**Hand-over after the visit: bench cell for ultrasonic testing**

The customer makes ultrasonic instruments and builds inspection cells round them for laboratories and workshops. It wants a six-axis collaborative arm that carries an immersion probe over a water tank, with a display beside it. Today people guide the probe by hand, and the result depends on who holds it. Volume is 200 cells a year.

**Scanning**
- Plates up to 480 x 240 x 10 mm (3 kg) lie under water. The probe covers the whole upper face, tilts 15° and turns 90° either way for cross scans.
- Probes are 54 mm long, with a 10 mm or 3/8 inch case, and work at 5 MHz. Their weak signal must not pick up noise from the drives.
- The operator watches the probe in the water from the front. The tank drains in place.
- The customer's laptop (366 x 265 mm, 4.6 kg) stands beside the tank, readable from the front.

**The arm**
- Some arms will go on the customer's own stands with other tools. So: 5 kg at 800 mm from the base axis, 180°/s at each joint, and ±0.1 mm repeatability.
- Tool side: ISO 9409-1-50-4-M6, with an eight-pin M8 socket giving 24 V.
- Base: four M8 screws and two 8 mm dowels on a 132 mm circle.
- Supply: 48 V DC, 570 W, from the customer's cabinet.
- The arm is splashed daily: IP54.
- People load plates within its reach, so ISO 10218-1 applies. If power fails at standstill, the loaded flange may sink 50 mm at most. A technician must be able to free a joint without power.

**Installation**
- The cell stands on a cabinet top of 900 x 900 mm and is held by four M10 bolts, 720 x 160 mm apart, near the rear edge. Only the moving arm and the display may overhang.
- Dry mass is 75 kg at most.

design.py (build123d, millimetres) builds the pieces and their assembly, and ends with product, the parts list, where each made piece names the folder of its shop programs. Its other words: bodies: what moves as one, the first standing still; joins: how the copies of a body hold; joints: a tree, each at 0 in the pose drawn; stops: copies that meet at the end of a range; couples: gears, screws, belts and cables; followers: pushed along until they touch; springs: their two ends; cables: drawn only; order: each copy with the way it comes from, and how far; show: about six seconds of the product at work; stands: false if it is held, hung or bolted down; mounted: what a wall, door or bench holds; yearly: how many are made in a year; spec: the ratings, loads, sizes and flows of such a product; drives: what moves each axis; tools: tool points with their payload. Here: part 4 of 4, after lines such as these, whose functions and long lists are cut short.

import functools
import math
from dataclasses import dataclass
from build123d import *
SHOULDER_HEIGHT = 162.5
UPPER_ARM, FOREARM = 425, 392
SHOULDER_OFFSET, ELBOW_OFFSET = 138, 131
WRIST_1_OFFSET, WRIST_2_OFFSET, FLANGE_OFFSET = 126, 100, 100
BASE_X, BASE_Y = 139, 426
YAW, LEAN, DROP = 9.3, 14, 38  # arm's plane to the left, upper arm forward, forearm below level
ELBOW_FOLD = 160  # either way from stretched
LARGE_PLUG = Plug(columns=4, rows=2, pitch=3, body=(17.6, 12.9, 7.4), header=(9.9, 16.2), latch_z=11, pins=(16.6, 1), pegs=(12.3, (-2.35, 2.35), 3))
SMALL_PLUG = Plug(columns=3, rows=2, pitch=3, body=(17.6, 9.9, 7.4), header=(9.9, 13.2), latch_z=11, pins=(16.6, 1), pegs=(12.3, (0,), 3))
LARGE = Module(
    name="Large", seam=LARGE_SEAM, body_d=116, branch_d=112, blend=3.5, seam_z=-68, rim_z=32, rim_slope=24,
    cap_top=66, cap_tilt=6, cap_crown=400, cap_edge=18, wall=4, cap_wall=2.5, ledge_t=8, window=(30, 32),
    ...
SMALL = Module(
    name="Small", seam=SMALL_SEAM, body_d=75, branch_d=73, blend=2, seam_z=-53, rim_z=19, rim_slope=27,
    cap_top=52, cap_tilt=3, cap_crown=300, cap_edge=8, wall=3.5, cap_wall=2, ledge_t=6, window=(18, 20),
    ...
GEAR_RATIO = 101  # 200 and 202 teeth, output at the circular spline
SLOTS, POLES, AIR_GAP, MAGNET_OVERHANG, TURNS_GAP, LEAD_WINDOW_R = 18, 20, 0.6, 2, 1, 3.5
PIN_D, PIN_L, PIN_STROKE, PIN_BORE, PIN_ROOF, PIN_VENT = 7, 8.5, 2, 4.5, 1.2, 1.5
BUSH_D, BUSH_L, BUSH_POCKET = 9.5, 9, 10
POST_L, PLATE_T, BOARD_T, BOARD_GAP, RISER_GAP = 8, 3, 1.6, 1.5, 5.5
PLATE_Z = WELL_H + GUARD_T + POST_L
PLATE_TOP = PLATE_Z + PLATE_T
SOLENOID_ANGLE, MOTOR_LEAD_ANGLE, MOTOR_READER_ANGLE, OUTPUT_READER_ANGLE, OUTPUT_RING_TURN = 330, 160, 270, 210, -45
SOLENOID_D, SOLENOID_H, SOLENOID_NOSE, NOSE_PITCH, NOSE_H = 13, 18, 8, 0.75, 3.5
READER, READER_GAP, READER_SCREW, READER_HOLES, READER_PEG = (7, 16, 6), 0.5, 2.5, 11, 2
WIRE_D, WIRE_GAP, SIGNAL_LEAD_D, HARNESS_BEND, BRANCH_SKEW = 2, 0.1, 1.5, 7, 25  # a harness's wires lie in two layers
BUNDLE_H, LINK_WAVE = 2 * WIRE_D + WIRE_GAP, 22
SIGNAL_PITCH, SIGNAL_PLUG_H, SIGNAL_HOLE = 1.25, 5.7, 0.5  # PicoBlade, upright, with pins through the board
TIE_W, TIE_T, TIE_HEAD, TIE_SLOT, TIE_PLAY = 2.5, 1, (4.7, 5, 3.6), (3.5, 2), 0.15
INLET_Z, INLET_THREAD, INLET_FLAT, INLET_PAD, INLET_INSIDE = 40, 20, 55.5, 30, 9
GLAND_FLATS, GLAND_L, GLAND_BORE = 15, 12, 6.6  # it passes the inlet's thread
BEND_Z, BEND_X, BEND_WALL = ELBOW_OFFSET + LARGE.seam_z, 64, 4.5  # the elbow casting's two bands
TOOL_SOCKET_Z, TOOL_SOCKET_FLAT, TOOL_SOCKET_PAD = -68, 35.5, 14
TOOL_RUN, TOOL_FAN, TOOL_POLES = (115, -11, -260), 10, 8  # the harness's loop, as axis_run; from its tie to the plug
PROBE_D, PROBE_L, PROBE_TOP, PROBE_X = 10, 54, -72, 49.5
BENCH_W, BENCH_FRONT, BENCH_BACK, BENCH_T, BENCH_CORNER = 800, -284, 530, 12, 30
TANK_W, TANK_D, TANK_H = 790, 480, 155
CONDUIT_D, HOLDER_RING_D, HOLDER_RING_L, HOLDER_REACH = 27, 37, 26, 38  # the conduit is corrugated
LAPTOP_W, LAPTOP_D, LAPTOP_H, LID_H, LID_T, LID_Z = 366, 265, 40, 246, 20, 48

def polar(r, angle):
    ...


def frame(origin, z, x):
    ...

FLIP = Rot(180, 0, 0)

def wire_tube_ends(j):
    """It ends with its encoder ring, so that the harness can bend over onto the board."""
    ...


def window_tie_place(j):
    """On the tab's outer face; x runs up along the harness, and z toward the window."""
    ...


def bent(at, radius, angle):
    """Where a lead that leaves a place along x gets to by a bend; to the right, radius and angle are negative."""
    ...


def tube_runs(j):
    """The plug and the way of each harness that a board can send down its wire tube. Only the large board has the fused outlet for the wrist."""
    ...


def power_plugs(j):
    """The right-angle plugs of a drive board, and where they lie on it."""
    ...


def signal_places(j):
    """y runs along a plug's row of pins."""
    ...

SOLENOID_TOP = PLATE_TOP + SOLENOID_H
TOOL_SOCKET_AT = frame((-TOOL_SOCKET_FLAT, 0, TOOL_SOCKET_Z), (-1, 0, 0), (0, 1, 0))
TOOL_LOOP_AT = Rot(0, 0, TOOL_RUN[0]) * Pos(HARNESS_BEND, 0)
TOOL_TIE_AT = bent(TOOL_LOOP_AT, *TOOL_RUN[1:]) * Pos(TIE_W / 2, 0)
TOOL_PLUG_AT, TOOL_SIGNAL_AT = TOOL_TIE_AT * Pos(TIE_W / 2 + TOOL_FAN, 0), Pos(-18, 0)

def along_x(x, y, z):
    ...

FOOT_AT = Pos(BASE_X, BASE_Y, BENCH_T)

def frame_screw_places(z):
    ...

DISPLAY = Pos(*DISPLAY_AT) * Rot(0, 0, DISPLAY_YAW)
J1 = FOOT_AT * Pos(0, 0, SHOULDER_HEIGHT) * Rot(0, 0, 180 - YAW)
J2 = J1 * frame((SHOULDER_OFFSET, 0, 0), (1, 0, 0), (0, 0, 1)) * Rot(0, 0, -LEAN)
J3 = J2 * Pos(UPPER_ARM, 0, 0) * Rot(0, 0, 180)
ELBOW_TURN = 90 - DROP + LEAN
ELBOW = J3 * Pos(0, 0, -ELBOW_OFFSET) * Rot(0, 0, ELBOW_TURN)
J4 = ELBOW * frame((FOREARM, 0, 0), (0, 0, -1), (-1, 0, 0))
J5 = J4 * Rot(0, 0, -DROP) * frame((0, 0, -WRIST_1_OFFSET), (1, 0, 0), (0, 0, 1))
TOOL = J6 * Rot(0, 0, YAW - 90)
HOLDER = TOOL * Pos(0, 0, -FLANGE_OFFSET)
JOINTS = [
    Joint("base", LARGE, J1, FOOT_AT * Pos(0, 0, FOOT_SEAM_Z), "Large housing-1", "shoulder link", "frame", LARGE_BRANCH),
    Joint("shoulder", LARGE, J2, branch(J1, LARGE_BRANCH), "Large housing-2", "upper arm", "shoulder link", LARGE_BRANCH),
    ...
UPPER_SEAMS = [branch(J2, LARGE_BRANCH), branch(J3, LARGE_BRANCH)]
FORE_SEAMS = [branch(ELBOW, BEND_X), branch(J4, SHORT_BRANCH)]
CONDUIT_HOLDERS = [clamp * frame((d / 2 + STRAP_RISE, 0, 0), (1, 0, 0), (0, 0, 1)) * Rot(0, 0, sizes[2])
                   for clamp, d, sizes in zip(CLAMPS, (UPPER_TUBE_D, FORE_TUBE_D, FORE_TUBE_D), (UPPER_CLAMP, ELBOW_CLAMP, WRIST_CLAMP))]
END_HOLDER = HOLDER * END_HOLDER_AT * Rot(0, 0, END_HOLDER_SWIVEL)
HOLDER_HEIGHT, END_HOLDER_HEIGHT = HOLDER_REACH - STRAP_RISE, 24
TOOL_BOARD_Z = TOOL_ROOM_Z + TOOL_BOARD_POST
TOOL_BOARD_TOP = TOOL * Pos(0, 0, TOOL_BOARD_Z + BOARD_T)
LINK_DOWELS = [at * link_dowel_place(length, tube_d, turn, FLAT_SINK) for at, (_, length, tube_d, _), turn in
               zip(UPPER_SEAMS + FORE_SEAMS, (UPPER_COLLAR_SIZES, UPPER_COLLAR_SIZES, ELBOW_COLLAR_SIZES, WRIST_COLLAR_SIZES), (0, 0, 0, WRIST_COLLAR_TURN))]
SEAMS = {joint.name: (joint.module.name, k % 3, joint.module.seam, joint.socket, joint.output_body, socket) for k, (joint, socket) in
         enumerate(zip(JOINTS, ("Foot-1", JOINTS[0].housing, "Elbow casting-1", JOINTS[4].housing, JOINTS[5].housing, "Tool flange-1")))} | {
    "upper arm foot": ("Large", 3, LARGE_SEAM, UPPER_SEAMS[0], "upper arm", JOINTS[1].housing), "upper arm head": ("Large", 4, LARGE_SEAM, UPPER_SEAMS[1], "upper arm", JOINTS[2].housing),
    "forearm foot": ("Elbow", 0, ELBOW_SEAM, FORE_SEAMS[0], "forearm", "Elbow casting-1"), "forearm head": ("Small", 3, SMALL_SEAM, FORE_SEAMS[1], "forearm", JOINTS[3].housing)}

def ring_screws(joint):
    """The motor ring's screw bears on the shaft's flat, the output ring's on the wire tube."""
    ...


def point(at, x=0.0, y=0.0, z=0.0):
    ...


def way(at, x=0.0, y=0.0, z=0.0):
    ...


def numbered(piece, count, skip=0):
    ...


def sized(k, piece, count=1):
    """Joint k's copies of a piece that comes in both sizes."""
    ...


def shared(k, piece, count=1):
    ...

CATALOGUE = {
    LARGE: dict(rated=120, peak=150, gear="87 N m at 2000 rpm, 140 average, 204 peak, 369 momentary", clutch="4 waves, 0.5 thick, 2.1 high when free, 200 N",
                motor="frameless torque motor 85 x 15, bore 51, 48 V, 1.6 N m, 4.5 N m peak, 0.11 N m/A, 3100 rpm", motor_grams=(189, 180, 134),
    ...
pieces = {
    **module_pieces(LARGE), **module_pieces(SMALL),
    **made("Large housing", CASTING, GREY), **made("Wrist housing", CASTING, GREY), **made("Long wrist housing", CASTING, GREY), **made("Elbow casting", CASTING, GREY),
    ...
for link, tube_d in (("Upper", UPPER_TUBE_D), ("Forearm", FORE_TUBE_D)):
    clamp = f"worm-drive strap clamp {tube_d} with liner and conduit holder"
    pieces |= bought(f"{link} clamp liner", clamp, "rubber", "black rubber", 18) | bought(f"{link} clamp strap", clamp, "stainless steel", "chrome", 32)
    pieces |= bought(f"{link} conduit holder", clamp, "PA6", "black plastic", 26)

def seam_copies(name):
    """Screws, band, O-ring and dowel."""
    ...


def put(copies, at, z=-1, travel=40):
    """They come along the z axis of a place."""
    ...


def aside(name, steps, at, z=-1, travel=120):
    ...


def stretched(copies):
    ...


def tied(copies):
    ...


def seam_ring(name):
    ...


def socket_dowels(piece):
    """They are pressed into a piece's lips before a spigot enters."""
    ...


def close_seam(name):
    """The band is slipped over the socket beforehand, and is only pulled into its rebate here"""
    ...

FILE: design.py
def module_steps(k):
    """A joint, built aside: motor and gear from the output's side, then brake, encoders and board from the cap's. It comes apart again by its screws."""
    joint = JOINTS[k]
    j, at, name = joint.module, joint.at, joint.name

    def of(*names):
        return [copy for piece in names for copy in sized(k, piece)]

    screws, washers, grommets = shared(k, "Reader screw", 4), sized(k, "friction washer", 2), sized(k, "tube grommet", 2)
    set_screws = [put([screw], place, 1, 10) for screw, place in zip(shared(k, "Ring screw", 2), ring_screws(joint))]
    return [
        {"put": [joint.housing]}, *socket_dowels(joint.housing),
        *aside(f"{name} carrier", [{"put": of("motor carrier")}, put(shared(k, "Carrier dowel"), at, 1), put(shared(k, "Brake bush"), at, 1), put(of("stator", "windings"), at)], at),
        # the wave generator is taken out of its gear, pressed on the shaft under the cover, and goes back in with it
        *aside(f"{name} gear", [{"put": of("crossed roller outer ring", "flexspline", "circular spline", "wave generator")},
                                *aside(f"{name} cover", [{"put": of("gear cover")}, put(of("shaft seal"), at), put(of("brim O-ring"), at)], at, 1, 40),
                                *aside(f"{name} shaft", [{"put": of("rotor shaft")}, put(of("rotor"), at, 1, 50),
                                                         put(of("rear bearing outer ring", "rear bearing inner ring"), at, 1)], at, 1),
                                put(of("front bearing outer ring", "front bearing inner ring"), at)], at),
        put(sized(k, "gear screw", j.gear_screws), at, -1, 60),
        *aside(f"{name} output", [{"put": of("output flange")}, stretched(of("wear O-ring")), put(of("wear ring"), at), seam_ring(name),
                                  put(of("spline O-ring"), at, 1), put(of("preload washer"), at, 1)], at),
        put(sized(k, "flange screw", j.spline_screws), at), put(of("wire tube"), at, -1, 130), put(shared(k, "Tube screw", 3), at),
        *[put(copies, at, 1, 60) for copies in (washers[:1], of("brake wheel"), washers[1:], of("clutch spring"), of("circlip"), of("motor encoder ring"))], set_screws[0],
        *[put(copies, at, 1, 60) for copies in (shared(k, "Brake spring"), shared(k, "Brake pin"), of("brake guard"), shared(k, "Plate post", 3))],
        *aside(f"{name} plate", [{"put": of("mounting plate")}, put(of("tube bearing outer ring", "tube bearing inner ring"), at, 1),
                                 put(shared(k, "Motor encoder reader"), at), put(screws[:2], at, 1), put(shared(k, "Output encoder reader"), at, 1), put(screws[2:], at),
                                 put(shared(k, "Brake solenoid") + shared(k, "Brake plunger"), at, 1)], at, 1, 70),
        put(of("output encoder ring"), at, 1), set_screws[1], put(grommets[:1], at), put(grommets[1:], at, 1), put(shared(k, "Board post", 3), at, 1),
        *aside(f"{name} board", [{"put": of("drive board")}, put(board_plugs(k), at, 1), tied(harness_pair(k, "tie")[1:])], at, 1, 50),
        put(shared(k, "Cap post", 3), at, 1), tied(harness_pair(k, "tie")[:1]),
    ]


def harness_pair(k, piece):
    """A joint's plugs or ties: for the harness through its branch, and for the one through its wire tube."""
    return [f"Large harness {piece}-5", f"Small harness {piece}-7"] if JOINTS[k].outlet == "wrist" else sized(k, f"harness {piece}", 2)


def board_plugs(k):
    return harness_pair(k, "plug") + sized(k, "motor plug") + shared(k, "Brake plug") + shared(k, "Signal plug", 2)


def cap_steps(k):
    at = JOINTS[k].at
    return [put(sized(k, "cap gasket"), at, 1, 70), put(sized(k, "cap"), at, 1, 70), *[put(shared(k, piece, 3), at, 1, 25) for piece in ("Cap washer", "Cap screw")]]


def clamp_copies(link, k):
    return [f"{link} {part}-{k}" for part in ("clamp liner", "clamp strap", "conduit holder")]


TOOL_PLUG_COPIES, TOOL_TIE, LINK_DOWEL_COPIES = ["Tool harness plug-1", "Tool signal plug-1"], "Small harness tie-8", numbered("Link dowel", 4)
bodies = {"frame": ["Bench plate-1"], "shoulder link": [], "upper arm": ["Upper arm tube-1", *numbered("Upper arm collar", 2), *LINK_DOWEL_COPIES[:2], *clamp_copies("Upper", 1)],
          "forearm": ["Elbow casting-1", "Elbow collar-1", "Forearm tube-1", "Wrist collar-1", *LINK_DOWEL_COPIES[2:], *clamp_copies("Forearm", 1), *clamp_copies("Forearm", 2)],
          "first wrist link": [], "second wrist link": [],
          "tool": ["Tool flange-1", "Tool socket-1", "Tool board-1", *numbered("Tool board spacer", 2), *TOOL_PLUG_COPIES, TOOL_TIE, *numbered("Tool board screw", 2),
                   "Holder adapter-1", "Holder dowel-1", *numbered("Holder screw", 4), "Corner block-1", "Gusset-1", *numbered("Hanger screw", 3), "Spine-1", *numbered("Spine screw", 2),
                   "Pressure bar-1", "Probe clamp-1", *numbered("Clamp dowel", 2), *numbered("Lock screw", 2), "Probe-1", "Pinch screw-1", "Conduit end holder-1"]}
for name, (*_, body, _) in SEAMS.items():
    bodies[body] += sum(seam_copies(name), [])

TANK_WALLS = ["Tank front-1", "Tank back-1", *numbered("Tank side", 2), *numbered("Tank corner", 4)]
joins = [
    *[[dowel, "Bench plate-1", "press"] for dowel in numbered("Foot dowel", 2)], ["Holder dowel-1", "Holder adapter-1", "press"],
    *[[*seam_copies(name)[3], socket, "press"] for name, (*_, socket) in SEAMS.items()], *[[dowel, "Probe clamp-1", "press"] for dowel in numbered("Clamp dowel", 2)],
    *[[dowel, ("Upper arm tube-1", "Forearm tube-1")[k // 2], "press"] for k, dowel in enumerate(LINK_DOWEL_COPIES)],
    *[[collar, "Upper arm tube-1", "glue"] for collar in numbered("Upper arm collar", 2)], ["Elbow collar-1", "Forearm tube-1", "glue"], ["Wrist collar-1", "Forearm tube-1", "glue"],
    ["Upper clamp liner-1", "Upper arm tube-1", "clamp"], *[[liner, "Forearm tube-1", "clamp"] for liner in numbered("Forearm clamp liner", 2)],
    *[[plug, "Tool board-1", "solder"] for plug in TOOL_PLUG_COPIES], [TOOL_TIE, "Tool board-1", "tie"],
    *[[wall, "Tank floor-1", "weld"] for wall in TANK_WALLS],
    *[[corner, wall, "weld"] for k, corner in enumerate(numbered("Tank corner", 4)) for wall in (TANK_WALLS[k % 2], TANK_WALLS[2 + k // 2])],
    ["Window seal-1", "Tank front-1", "glue"], ["Window seal-1", "Window-1", "glue"],  # glazing foam is adhesive on both faces; the frame takes the loads
    *[[rest, "Tank floor-1", "rests"] for rest in numbered("Sample rest", 4)], *[["Sample plate-1", rest, "rests"] for rest in numbered("Sample rest", 4)],
    ["Siphon-1", "Drain valve-1", "press"],
    ["Laptop base-1", "Display tray-1", "rests"],
]
joints, drives, couples, followers, stops, springs = [], [], [], [], [], []
for k, joint in enumerate(JOINTS):
    j, name, data = joint.module, joint.name, CATALOGUE[joint.module]
    rotor, wheel, pin, plunger = (f"{name} {body}" for body in ("rotor", "brake wheel", "brake pin", "brake plunger"))
    solenoid, set_screws, washers = shared(k, "Brake solenoid") + shared(k, "Brake plunger"), shared(k, "Ring screw", 2), sized(k, "friction washer", 2)

    def one(piece):
        return sized(k, piece)[0]

    bodies[joint.housing_body] += [
        joint.housing, *map(one, ("cap", "cap gasket", "motor carrier", "stator", "windings", "rear bearing outer ring", "crossed roller outer ring", "flexspline",
                                  "gear cover", "shaft seal", "brim O-ring", "brake guard", "mounting plate", "tube bearing outer ring", "drive board")),
        *sized(k, "gear screw", j.gear_screws), *board_plugs(k), *harness_pair(k, "tie"), *shared(k, "Reader screw", 4),
        *[copy for piece in ("Plate post", "Board post", "Cap post", "Cap washer", "Cap screw") for copy in shared(k, piece, 3)],
        *[shared(k, piece)[0] for piece in ("Carrier dowel", "Brake solenoid", "Brake bush", "Brake spring", "Motor encoder reader", "Output encoder reader")]]
    bodies[joint.output_body] += [
        *map(one, ("circular spline", "output flange", "spline O-ring", "wear ring", "wear O-ring", "wire tube", "front bearing outer ring", "preload washer",
                   "tube bearing inner ring", "output encoder ring")),
        set_screws[1], *sized(k, "flange screw", j.spline_screws), *shared(k, "Tube screw", 3), *sized(k, "tube grommet", 2)]
    bodies[rotor] = [*map(one, ("rotor shaft", "rotor", "wave generator", "rear bearing inner ring", "front bearing inner ring", "clutch spring", "circlip", "motor encoder ring")),
                     set_screws[0], *washers]
    bodies[wheel], bodies[pin], bodies[plunger] = sized(k, "brake wheel"), shared(k, "Brake pin"), shared(k, "Brake plunger")
    joins += [[one(a), one(b), how] for a, b, how in (
        ("stator", "motor carrier", "glue"), ("rotor", "rotor shaft", "glue"), ("wave generator", "rotor shaft", "press"),
        ("rear bearing inner ring", "rotor shaft", "press"), ("front bearing inner ring", "rotor shaft", "press"),
        ("rear bearing outer ring", "motor carrier", "glue"),  # the front bearing's outer ring floats on its washer
        ("tube bearing outer ring", "mounting plate", "glue"), ("shaft seal", "gear cover", "press"), ("wear O-ring", "output flange", "press"), ("circlip", "rotor shaft", "snap"))]
    joins += [[grommet, one("wire tube"), "press"] for grommet in sized(k, "tube grommet", 2)] + [[*shared(k, "Carrier dowel"), one("motor carrier"), "press"]]
    joins += [[one("cap gasket"), joint.housing, "glue"]]  # by its adhesive back
    joins += [[*shared(k, "Brake bush"), one("motor carrier"), "glue"]]  # bonded, so that neither its bore nor the bearing's seat beside it is squeezed
    joins += [[tie, one(anchor), "tie"] for tie, anchor in zip(harness_pair(k, "tie"), ("brake guard", "drive board"))]
    joins += [[plug, one("drive board"), "solder"] for plug in board_plugs(k)]  # the header is soldered, the plug latches into it

    housing_moves = k < 2  # base and shoulder stand on their output flanges
    on, moves = (joint.output_body, joint.housing_body) if housing_moves else (joint.housing_body, joint.output_body)
    # The ranges are the bare arm's. The controller keeps it clear of bench, tank, plate and conduit, and keeps the conduit's end holder off the wrist.
    # It also stores which turn each joint is on, and the brakes keep that while the power is off.
    turns = [180 - ELBOW_FOLD - ELBOW_TURN, 180 + ELBOW_FOLD - ELBOW_TURN] if name == "elbow" else [-360, 360]
    axis, lift = {"at": point(joint.at), "axis": way(joint.at, z=1)}, {"axis": way(joint.at, z=1), "range": [0, PIN_STROKE]}
    joints += [{"name": name, "type": "hinge", "on": on, "moves": moves, **axis, "range": turns},
               {"name": rotor, "type": "hinge", "on": joint.housing_body, "moves": rotor, **axis},
               {"name": wheel, "type": "hinge", "on": rotor, "moves": wheel, **axis, "holds_by": [washers[0], one("brake wheel")]},  # it slips when the pin stops it hard
               {"name": plunger, "type": "slide", "on": joint.housing_body, "moves": plunger, "at": point(joint.pin), **lift},
               {"name": pin, "type": "slide", "on": joint.housing_body, "moves": pin, "at": point(joint.pin), **lift}]
    drives += [{"joint": name, "by": [one("stator"), one("rotor")], "rated": data["rated"], "peak": data["peak"], "speed": 180, "brake": True},
               {"joint": plunger, "by": solenoid, "rated": 2, "peak": 3, "speed": 150}]  # it only pushes the pin in; the spring lifts both
    couples.append({"follows": rotor, "drive": name, "ratio": -GEAR_RATIO if housing_moves else GEAR_RATIO, "between": [one("wave generator"), one("circular spline")], "unit": True})
    followers.append({"joint": pin, "between": bodies[pin] + bodies[plunger], "toward": 1})
    stops += [{"joint": plunger, "at": end, "between": solenoid[::-1]} for end in (0, PIN_STROKE)]
    springs.append({"copy": shared(k, "Brake spring")[0], "from": [joint.housing_body, point(joint.pin, z=-BUSH_L)], "to": [pin, point(joint.pin, z=-PIN_ROOF)]})

# ---------------------------------------------------------------- order of assembly
# Screws and posts get medium threadlocker, but for the thumb screws and the cap screws: it would crack the caps, and their nylon washers hold them.
# The drain valve and both panel connectors get thread sealant. Each gear is greased before its cover goes on, and each brake wheel's slip is checked with a torque wrench, to 15 %.
# The motor's lead goes through its carrier's window ahead of the stator. The compound round a brake bush cures before the pin goes in, dry.
# A harness comes with its contacts crimped on and its plugs' housings loose. It is tied at a joint's window before that branch's seam is closed; its other end goes through the
#   wire tube of the joint before, a contact (2.5 across) at a time, with that joint at the middle of its range. Then the contacts are latched into the housing by their numbers
#   and tested, and the board's tie, which was threaded with the board, is pulled tight on the harness's mark.
# The tank is welded tight from the wet side and coated before its window goes in; the drain valve is turned in or out with the tank off the bench and the siphon pulled out.
WORLD, BACK, SIDE = Location(), frame((0, 0, 0), (0, 1, 0), (1, 0, 0)), HOLDER * along_x(0, 0, 0)
LINK_DOWEL_STEPS = [put([dowel], place, 1, 20) for dowel, place in zip(LINK_DOWEL_COPIES, LINK_DOWELS)]
order = [
    {"put": ["Bench plate-1"]},
    *aside("tank", [{"put": ["Tank floor-1"]}, put(TANK_WALLS[4:], WORLD, 1, 170), put(TANK_WALLS[:4], WORLD, 1, 170),
                    *[put(copies, BACK, 1) for copies in (["Window seal-1"], ["Window-1"], ["Window frame-1"], numbered("Window screw", len(frame_screw_places(0))), ["Drain valve-1"])],
                    put(["Siphon-1"], BACK)],
           WORLD, 1, 40),
    put(numbered("Tank knob", 4), WORLD, 1, 170), put(numbered("Sample rest", 4), WORLD, 1, 170), put(["Sample plate-1"], WORLD, 1, 170),
    put(numbered("Foot dowel", 2), WORLD, 1), *aside("foot", [{"put": ["Foot-1"]}, *socket_dowels("Foot-1")], WORLD, 1, 40),
    put(numbered("Foot screw", 4), WORLD, 1, 110), put(["Base connector-1"], BACK, 1),
    *aside("base joint", module_steps(0), J1, 1, 60), *close_seam("base"),
    *aside("shoulder joint", module_steps(1), J2, 1, 60), *close_seam("shoulder"),
    *aside("upper tube", [{"put": ["Upper arm tube-1"]}, put(clamp_copies("Upper", 1), UPPER_SEAMS[0], 1, 80), put(["Upper arm collar-1"], UPPER_SEAMS[0]),
                          put(["Upper arm collar-2"], UPPER_SEAMS[1]), *LINK_DOWEL_STEPS[:2], seam_ring("upper arm foot"), seam_ring("upper arm head")], UPPER_SEAMS[0], 1, 40),
    *close_seam("upper arm foot"),
    *aside("elbow joint", module_steps(2), UPPER_SEAMS[1], -1, 40), *close_seam("upper arm head"),
    *aside("forearm", [{"put": ["Forearm tube-1"]}, put(["Elbow collar-1"], FORE_SEAMS[0]), LINK_DOWEL_STEPS[2], put(clamp_copies("Forearm", 1), FORE_SEAMS[1], -1, 260),
                       put(clamp_copies("Forearm", 2), FORE_SEAMS[1]), put(["Wrist collar-1"], FORE_SEAMS[1]), LINK_DOWEL_STEPS[3], seam_ring("forearm foot"), seam_ring("forearm head"),
                       *aside("elbow casting", [{"put": ["Elbow casting-1"]}, *socket_dowels("Elbow casting-1")], FORE_SEAMS[0], -1, 40), *close_seam("forearm foot"),
                       *aside("wrist 1 joint", module_steps(3), FORE_SEAMS[1], -1, 40), *close_seam("forearm head")], J3, -1, 40), *close_seam("elbow"),
    *aside("wrist 2 joint", module_steps(4), J4, -1, 40), *close_seam("wrist 1"),
    *aside("wrist 3 joint", module_steps(5), J5, -1, 40), *close_seam("wrist 2"),
    *aside("tool flange", [{"put": ["Tool flange-1"]}, *socket_dowels("Tool flange-1"), put(["Tool socket-1"], TOOL * TOOL_SOCKET_AT, 1), put(numbered("Tool board spacer", 2), TOOL, 1),
                           *aside("tool board", [{"put": ["Tool board-1"]}, put(TOOL_PLUG_COPIES, TOOL, 1), tied([TOOL_TIE])], TOOL, 1, 50),
                           put(numbered("Tool board screw", 2), TOOL, 1, 50)], TOOL, -1, 40), *close_seam("wrist 3"),
    *[step for k in range(len(JOINTS)) for step in cap_steps(k)],
    {"group": "probe holder", "steps": [{"put": ["Holder adapter-1"]}, put(["Holder dowel-1"], HOLDER, 1), put(["Corner block-1"], HOLDER), put(["Gusset-1"], HOLDER),
                            put(numbered("Hanger screw", 3), HOLDER, 1), put(["Spine-1"], SIDE, 1), put(numbered("Spine screw", 2), SIDE, 1),
                            put(["Pressure bar-1"], SIDE), *aside("probe clamp", [{"put": ["Probe clamp-1"]}, put(numbered("Clamp dowel", 2), SIDE)], SIDE, 1, 40),
                            put(numbered("Lock screw", 2), SIDE), put(["Probe-1"], HOLDER, -1, 60), put(["Pinch screw-1"], SIDE, 1), put(["Conduit end holder-1"], END_HOLDER, 1)]},
    {"put": ["@probe holder"], "path": [[0, 0, -9], [-110, 0, 0], [-110, 0, 150]]},
    put(numbered("Holder screw", 4), HOLDER, -1, 30),
    put(["Display pole-1", "Display first link-1", "Display second link-1", "Display lifting arm-1", "Display tray-1"], BACK, 1, 100), put(numbered("Pole screw", 4), BACK, 1),
    put(["Laptop base-1", "Laptop lid-1", "Laptop screen-1"], WORLD, 1, 60),
]

# ---------------------------------------------------------------- cables
SUPPLY_WIRES, LAST_WIRES = ("red plastic", "black plastic"), ("green plastic", "white plastic")  # a harness's columns: 48 V and 0 V; earth and the bus cable


def station(body, at, place, heading):
    """A point of a cable's way, and its heading there."""
    return body, Vector(point(at, *place)), Vector(way(at, *heading))


def backward(stations):
    return [(body, place, -heading) for body, place, heading in stations[::-1]]


def arch(body, at, start, end):
    """Up from start, over by a half circle, and down to end at the same height."""
    span = Vector(end) - Vector(start)
    foot = at * frame(start, -span, (0, 0, 1))
    return [station(body, climbed(foot, -span.length / 2, -45 * k), (0, 0, 0), (1, 0, 0)) for k in range(5)]


def cable(stations, d, finish):
    return {"d": d, "finish": finish, "through": [[body, [round(v, 2) for v in place], [round(v, 4) for v in heading]] for body, place, heading in stations]}


def climbed(at, radius, angle):
    """As bent, but toward z."""
    return at * Pos(0, 0, radius) * Rot(0, -angle, 0) * Pos(0, 0, -radius)


def rising_to(at, radius):
    """The quarter circle on which a lead comes up from below and levels out at a place."""
    return [climbed(at, -radius, angle) for angle in (90, 45, 0)]


# A harness's way is a list of (body, place, spread): the place's x runs along it, and spread goes from 0 in the bundle to 1 at the plug's pitch.
def bundled(body, places):
    return [(body, place, 0) for place in places]


def fanned(body, places):
    return [(body, place, (1 - math.cos(math.pi * k / (len(places) - 1))) / 2) for k, place in enumerate(places)]


def from_tube(joint):
    """Up out of the wire tube, in which the wires twist, over onto the board under its tie, and round to the plug."""
    j, (plug, (heading, radius, angle)) = joint.module, tube_runs(joint.module)[joint.outlet]
    over, tie = j.tube_d / 2 + WIRE_D, joint.ties[1] * Pos(TIE_W / 2, 0, BUNDLE_H / 2)
    bend = [bent(tie * Pos(0, 0, (plug.body[2] - BUNDLE_H) / 2 * k / 4), radius, angle * k / 4) for k in range(5)]
    return bundled(joint.housing_body, rising_to(joint.board * Rot(0, 0, heading) * Pos(over, 0, BUNDLE_H / 2), over)) + fanned(joint.housing_body, bend)


def from_branch(joint):
    """Through the window, up the guard's tab under its tie, on up the wall and over to the plug."""
    j, (plug, socket) = joint.module, power_plugs(joint.module)["branch"]
    tab = window_tie_place(j) * Pos(0, 0, BUNDLE_H / 2) * FLIP
    window = joint.at * frame((tab.position.X + HARNESS_BEND, 0, 0), (0, 0, 1), (-1, 0, 0))
    wall = frame((j.riser_r, 0, j.guard_z + POST_L), (1, 0, 0), (0, 0, 1))
    below = [climbed(window, HARNESS_BEND, 45 * k) for k in range(3)] + [joint.at * tab * FLIP * Pos(TIE_W / 2, 0), joint.at * wall]
    return bundled(joint.housing_body, below) + fanned(joint.housing_body, rising_to(joint.board * socket * Pos(0, 0, plug.body[2] / 2), HARNESS_BEND + WIRE_D))


def into_tool():
    """Out of the last wire tube and down a loop, which shares the twist, to the tool board's tie and plug."""
    (_, radius, angle), steps = TOOL_RUN, 6
    top, low = wire_tube_ends(SMALL)[0] - 1 - HARNESS_BEND, TOOL_BOARD_Z + BOARD_T + BUNDLE_H / 2
    start, slope = TOOL * Pos(0, 0, top) * TOOL_LOOP_AT, math.degrees(math.atan((top - low) / (radius * math.radians(angle) * (steps - 1) / steps)))
    loop = [bent(start * Pos(0, 0, (low - top) * (k - 0.5) / (steps - 1)), radius, angle * k / steps) * Rot(0, slope, 0) for k in range(1, steps)]
    tie, socket = TOOL_BOARD_TOP * TOOL_TIE_AT * Pos(0, 0, BUNDLE_H / 2), TOOL_BOARD_TOP * TOOL_PLUG_AT * Pos(0, 0, SMALL_PLUG.body[2] / 2)
    way_in = [climbed(start, HARNESS_BEND, -45 * k) for k in (2, 1, 0)] + loop + [tie * Pos(-TIE_W / 2, 0)]
    return bundled("tool", way_in) + fanned("tool", [tie * Pos(TIE_W / 2, 0), socket])


def along_link(body, at, length, up):
    """The spare length, with which the seams are closed, lies in a wave in the link's tube."""
    return bundled(body, [at * frame((length * k / 3, side * LINK_WAVE, 0), (0, 0, up), (1, 0, 0)) for k, side in ((1, 1), (2, -1))])


def wire_stations(route, plug, column, row):
    in_bundle = Vector(0, column - (plug.columns - 2) / 2, row - 0.5) * (WIRE_D + WIRE_GAP)
    is_bus = (column, row) == (plug.columns - 2, 1)
    in_plug = Vector(0, plug.across(column + 0.5 * is_bus), plug.level(row) - plug.body[2] / 2)
    stations = [station(body, place, in_bundle + (in_plug - in_bundle) * spread, (1, 0, 0)) for body, place, spread in route]
    for k, (body, _, spread) in enumerate(route):
        if 0 < spread < 1:  # in a fan each wire heads its own way
            stations[k] = body, stations[k][1], (stations[k + 1][1] - stations[k - 1][1]).normalized()
    return stations


def harness(plug, back, forth):
    """One run: from a plug back along one way, and forth along another to the next plug."""
    columns = [SUPPLY_WIRES] * (plug.columns - 2) + [LAST_WIRES]
    return [cable(backward(wire_stations(back, plug, column, row)) + wire_stations(forth, plug, column, row), WIRE_D, finish)
            for column, wires in enumerate(columns) for row, finish in enumerate(wires)]


def harnesses():
    """The seven runs from the base connector to the tool board."""
    base, shoulder, elbow, wrist_1, wrist_2, wrist_3 = JOINTS
    gland = [FOOT_AT * frame((0, INLET_FLAT - INLET_INSIDE - depth, INLET_Z), (0, 0, 1), (0, -1, 0)) for depth in (0, GLAND_L)]
    foot = FOOT_AT * frame((0, 0, SHOULDER_HEIGHT + wire_tube_ends(LARGE)[0] - 5), (0, 1, 0), (0, 0, 1))
    crook = [ELBOW * frame((0, 0, BEND_Z - 15), (-1, 0, 0), (0, 0, -1)), ELBOW * frame((BEND_X, 0, 0), (0, 0, -1), (1, 0, 0))]
    return [*harness(LARGE_PLUG, [], bundled("frame", [*gland, foot]) + from_tube(base)),
            *harness(LARGE_PLUG, from_branch(base), from_tube(shoulder)),
            *harness(LARGE_PLUG, from_branch(shoulder), along_link("upper arm", J2, UPPER_ARM, 1) + from_branch(elbow)),
            *harness(SMALL_PLUG, from_tube(elbow), bundled("forearm", crook) + along_link("forearm", ELBOW, FOREARM, -1) + from_branch(wrist_1)),
            *harness(SMALL_PLUG, from_tube(wrist_1), from_branch(wrist_2)),
            *harness(SMALL_PLUG, from_tube(wrist_2), from_branch(wrist_3)),
            *harness(SMALL_PLUG, from_tube(wrist_3), into_tool())]


def joint_leads(joint):
    j, body, at = joint.module, joint.housing_body, joint.at
    (plug, socket), bend = power_plugs(j)["motor"], 4 * j.motor_lead_t
    winding = station(body, at, (*polar(j.lead_r, MOTOR_LEAD_ANGLE), j.bearing_z - TURNS_GAP - 1), (0, 0, 1))
    over = [station(body, place, (0, 0, 0), (1, 0, 0)) for place in rising_to(joint.board * socket * Pos(0, 0, plug.level(0)), bend)]
    tops = {name: place.position + (0, 0, j.board_top + SIGNAL_PLUG_H) for name, place in signal_places(j).items()}
    coil = Vector(*polar(j.brake_r - SOLENOID_D / 2 + SIGNAL_LEAD_D, SOLENOID_ANGLE), j.deck_z + SOLENOID_TOP)
    leads = [cable([winding, *over], j.motor_lead_t, "blue plastic"),
             cable([*arch(body, at, coil, (tops["brake"].X, tops["brake"].Y, coil.Z)), station(body, at, tops["brake"], (0, 0, -1))], SIGNAL_LEAD_D, "yellow plastic")]
    for name, angle, z in (("motor encoder", MOTOR_READER_ANGLE, PLATE_Z - READER[2] / 2), ("output encoder", OUTPUT_READER_ANGLE, PLATE_TOP + READER[2] / 2)):
        out, bend = joint.deck * Rot(0, 0, angle) * Pos(0, 0, z), 3.5 * SIGNAL_LEAD_D
        places = [out * Pos(j.ring_d / 2 + READER_GAP + READER[0], 0), *[climbed(out * Pos(j.signal_r - bend, 0), bend, 45 * k) for k in range(3)]]
        leads.append(cable([*[station(body, place, (0, 0, 0), (1, 0, 0)) for place in places], *arch(body, at, (*polar(j.signal_r, angle), tops[name].Z), tops[name])],
                           SIGNAL_LEAD_D, "grey plastic"))
    return leads


def through_holder(body, at, height):
    return [station(body, at, (side * HOLDER_RING_L / 2, 0, height), (1, 0, 0)) for side in (-1, 1)]


CONDUIT_Y, CONDUIT_END_X = TANK_D / 2 + 62, 330
CONDUIT = [
    station("frame", WORLD, (CONDUIT_END_X, CONDUIT_Y + 20, BENCH_T + CONDUIT_D / 2), (-1, -0.1, 0)), station("frame", WORLD, (122, CONDUIT_Y, 160), (-1, 0, 0.8)),
    station("upper arm", WORLD, (-10, CONDUIT_Y + 25, 278), (-1, 0.4, 1)), station("upper arm", WORLD, (-80, 392, 380), (-0.4, 0.25, 1)),
    *through_holder("upper arm", CONDUIT_HOLDERS[0], HOLDER_HEIGHT),
    station("upper arm", WORLD, (-24, 240, 484), (1, -0.15, 0.05)), station("forearm", WORLD, (100, 312, 482), (1, 0, 0)),  # a forward bow holds the slack for the elbow's whole range
    *through_holder("forearm", CONDUIT_HOLDERS[1], HOLDER_HEIGHT), station("forearm", WORLD, (181, 185, 445), (-0.1, -1, -0.9)),
    *through_holder("forearm", CONDUIT_HOLDERS[2], HOLDER_HEIGHT), station("forearm", WORLD, (60, 80, 316), (-1, 0.2, -0.05)),
    station("forearm", WORLD, (10, 160, 325), (0, 1, 0.2)), station("forearm", WORLD, (-60, 228, 350), (-1, 0, 0.1)),  # a bow behind the wrist holds the slack for the tool's half turn either way
    station("first wrist link", WORLD, (-148, 145, 338), (-0.1, -1, -0.15)), station("second wrist link", WORLD, (-148, 25, 317), (0.05, -1, -0.45)),
    *through_holder("tool", END_HOLDER, END_HOLDER_HEIGHT),
]
TOOL_LEAD_BEND = TOOL_SOCKET_Z - TOOL_BOARD_Z - BOARD_T - SIGNAL_PLUG_H
PROBE_LEAD = [CONDUIT[-1], station("tool", HOLDER, (45, 50, -40), (0.6, -1, 0)), station("tool", HOLDER, (PROBE_X, 0, PROBE_TOP + 6), (0, 0, -1))]
INSTRUMENT_LEAD = [
    *backward(CONDUIT[:1]), station("frame", WORLD, (CONDUIT_END_X + 30, CONDUIT_Y, BENCH_T + 2), (0, -1, 0)), station("frame", WORLD, (CONDUIT_END_X, CONDUIT_Y - 15, BENCH_T + 2), (-1, 0, 0)),
    station("frame", WORLD, (-200, CONDUIT_Y - 10, BENCH_T + 2), (-1, 0, 0)), station("frame", WORLD, (-300, CONDUIT_Y, BENCH_T + 2), (-1, 0.2, 0)),
    station("frame", WORLD, (-372, 350, 120), (0, 0, 1)), station("frame", WORLD, (-400, 360, 192), (-1, 0, 0)),
    station("frame", DISPLAY, (LAPTOP_W / 2, -20, LAPTOP_H / 2 + 8), (-1, 0, 0)),
]

# Supply. The controller's cabinet is left out. It holds the mains fuse, the braking resistor, a 25 A fuse for the drives' 48 V and a 2 A fuse for the stop line.
#   48 V, 12 A from the cabinet, and the controller keeps the joints' sum under its 25 A peak: base connector, then from board to board. As far as the elbow two red and two black
#   wires of 1.5 mm2 share it, each on a 13 A pole of its own.
#   48 V, 10 A for the wrist, from the fused outlet of the elbow's board: one red and one black wire; its three drives at their peak and the tool take 10 A. The tool board has a 1 A fuse.
#   48 V, 0.8 A, and 1.3 A while the brakes open one after the other: the stop line, a core of the white bus cable. It alone feeds the solenoids, and it enables each board's 12 V converter.
#   A capacitor at each brake plug keeps the solenoid's chopped current off that line.
#   12 V, 0.3 A and 3.3 V, 0.15 A on each drive board, from two step-down converters: gate drivers; controller, CAN transceiver and encoder readers.
#   24 V, 0.6 A from the tool board's converter: the M8 tool socket.
# Stop. The two-channel stop button has the drives brake along their path; after 0.5 s its safety relay opens both the 48 V and the stop line. No motor can feed the stop line,
#   so the brake pins rise and the gate drivers lose their supply whatever the controllers do. The pins meet a wheel at speed only when the mains or a drive fails.
# Earth. The arm carries no mains. 0 V is joined to earth at one point, in the cabinet, and touches no metal of the arm, so no load current crosses a bearing or a gear.
#   The green wire, 1.5 mm2, runs from the base connector's shell to a mounting hole of every board, and so to each housing and the tool flange: a chafed wire blows its fuse
#   through it. If a run's return breaks, the boards beyond it go dead and their brakes close.
# Each joint's board: motor, 21 A peak (wrist 6 A), from the three-phase bridge, with a shunt and an amplifier in each leg, by the flat blue lead;
#   brake solenoid, from a low-side switch with a shunt by the yellow lead and its three-pole plug;
#   both absolute encoders to the controller's serial ports by the two grey leads, so that it knows the rotor's angle before the brake opens; commands by the CAN pair in the bus cable.
# Harness. Its wires are fine-stranded, in FEP. Each run is gripped at both ends of its twisting length, by a tie on the board and one at the next window, by the base connector's
#   gland or by the tool board's tie, so no twist or weight reaches a crimp or a header. It lies loose between them; the guard shuts the brake wheel off from it.
# The probe's coaxial lead runs in the conduit to the instrument in the laptop.
# A lead of several cores is drawn as one cable, and the wires of a run side by side, without the loose lay that lets them twist a turn either way
cables = [
    *harnesses(),
    *[lead for joint in JOINTS for lead in joint_leads(joint)],
    cable([*[station("tool", climbed(TOOL_BOARD_TOP * TOOL_SIGNAL_AT * frame((0, 0, SIGNAL_PLUG_H), (-1, 0, 0), (0, 0, 1)), TOOL_LEAD_BEND, 45 * k), (0, 0, 0), (1, 0, 0)) for k in range(3)],
           station("tool", TOOL * TOOL_SOCKET_AT, (0, 0, -7), (0, 0, 1))], SIGNAL_LEAD_D, "grey plastic"),
    cable(CONDUIT, CONDUIT_D, "black plastic"), cable(PROBE_LEAD, 2.5, "black plastic"), cable(INSTRUMENT_LEAD, 4, "black plastic"),
]

def reaching(x, y, z, tilt=0.0, turn=0.0):
    """The joints' values that put the third wrist joint's centre there, with the probe plumb unless it is tilted."""
    side = SHOULDER_OFFSET - ELBOW_OFFSET + WRIST_1_OFFSET
    left, front, up = BASE_X - x, BASE_Y - y, z - BENCH_T - SHOULDER_HEIGHT
    out = math.sqrt(left ** 2 + front ** 2 - side ** 2)
    yaw = math.degrees(math.atan2(left, front) - math.atan2(side, out))
    span, rise = math.hypot(out - WRIST_2_OFFSET, up), math.atan2(up, out - WRIST_2_OFFSET)
    lean = 90 - math.degrees(rise + math.acos((UPPER_ARM ** 2 + span ** 2 - FOREARM ** 2) / (2 * UPPER_ARM * span)))
    drop = math.degrees(math.acos((FOREARM ** 2 + span ** 2 - UPPER_ARM ** 2) / (2 * FOREARM * span)) - rise)
    values = (YAW - yaw, LEAN - lean, 90 - drop + lean - ELBOW_TURN, DROP - drop, tilt, yaw - YAW + turn)
    return {joint.name: round(value, 1) for joint, value in zip(JOINTS, values)}


SCAN_Z, SCAN_X, SCAN_Y, HOVER_Z = 358, (-240, 140), (-110, -40, 30), 420  # a water gap of 34
show = [{"move": reaching(SCAN_X[0], SCAN_Y[0], SCAN_Z), "seconds": 0.8}]
for k, y in enumerate(SCAN_Y):
    left, right = SCAN_X[::-1] if k % 2 else SCAN_X
    show += [{"move": reaching(left, y, SCAN_Z), "seconds": 0.2}][:k]
    show += [{"move": reaching(left + (right - left) * step / 3, y, SCAN_Z), "seconds": 0.3, "steady": True} for step in (1, 2, 3)]
show += [{"move": reaching(0, -40, HOVER_Z, tilt=20, turn=-185), "seconds": 1.2}, {"move": reaching(0, -40, HOVER_Z, tilt=-20, turn=185), "seconds": 2.2},
         {"move": {joint.name: 0 for joint in JOINTS}, "seconds": 1.2}]

PAYLOAD, ARM_GRAMS = 5, 20600
CELL_GRAMS = 20500 + 11800 + 7800 + 3200 + 1000  # estimate: bench plate, dry tank, display, sample, probe holder and clamps
product = {
    "name": "Ultrasonic testing cobot arm", "yearly": 200,
    "pieces": pieces, "bodies": bodies, "joins": joins, "joints": joints, "drives": drives, "couples": couples, "followers": followers, "stops": stops, "springs": springs,
    "cables": cables, "order": order, "show": show,
    "tools": [{"on": "Tool flange-1", "at": point(HOLDER), "payload_kg": PAYLOAD}],
    "stands": False, "mounted": ["Bench plate-1"],
    "spec": {"grams": ARM_GRAMS + CELL_GRAMS, "volts": 48, "watts": 570, "ip": 54, "mates": [["Tool flange-1", "PCD 50"], ["Foot-1", "PCD 132"]],
             "loads": [{"on": "Tool flange-1", "newtons": round(PAYLOAD * 9.81), "way": [0, 0, -1], "at": point(HOLDER)},
                       *[{"joint": joint.name, "newton_metres": CATALOGUE[joint.module]["peak"]} for joint in JOINTS]]},
}
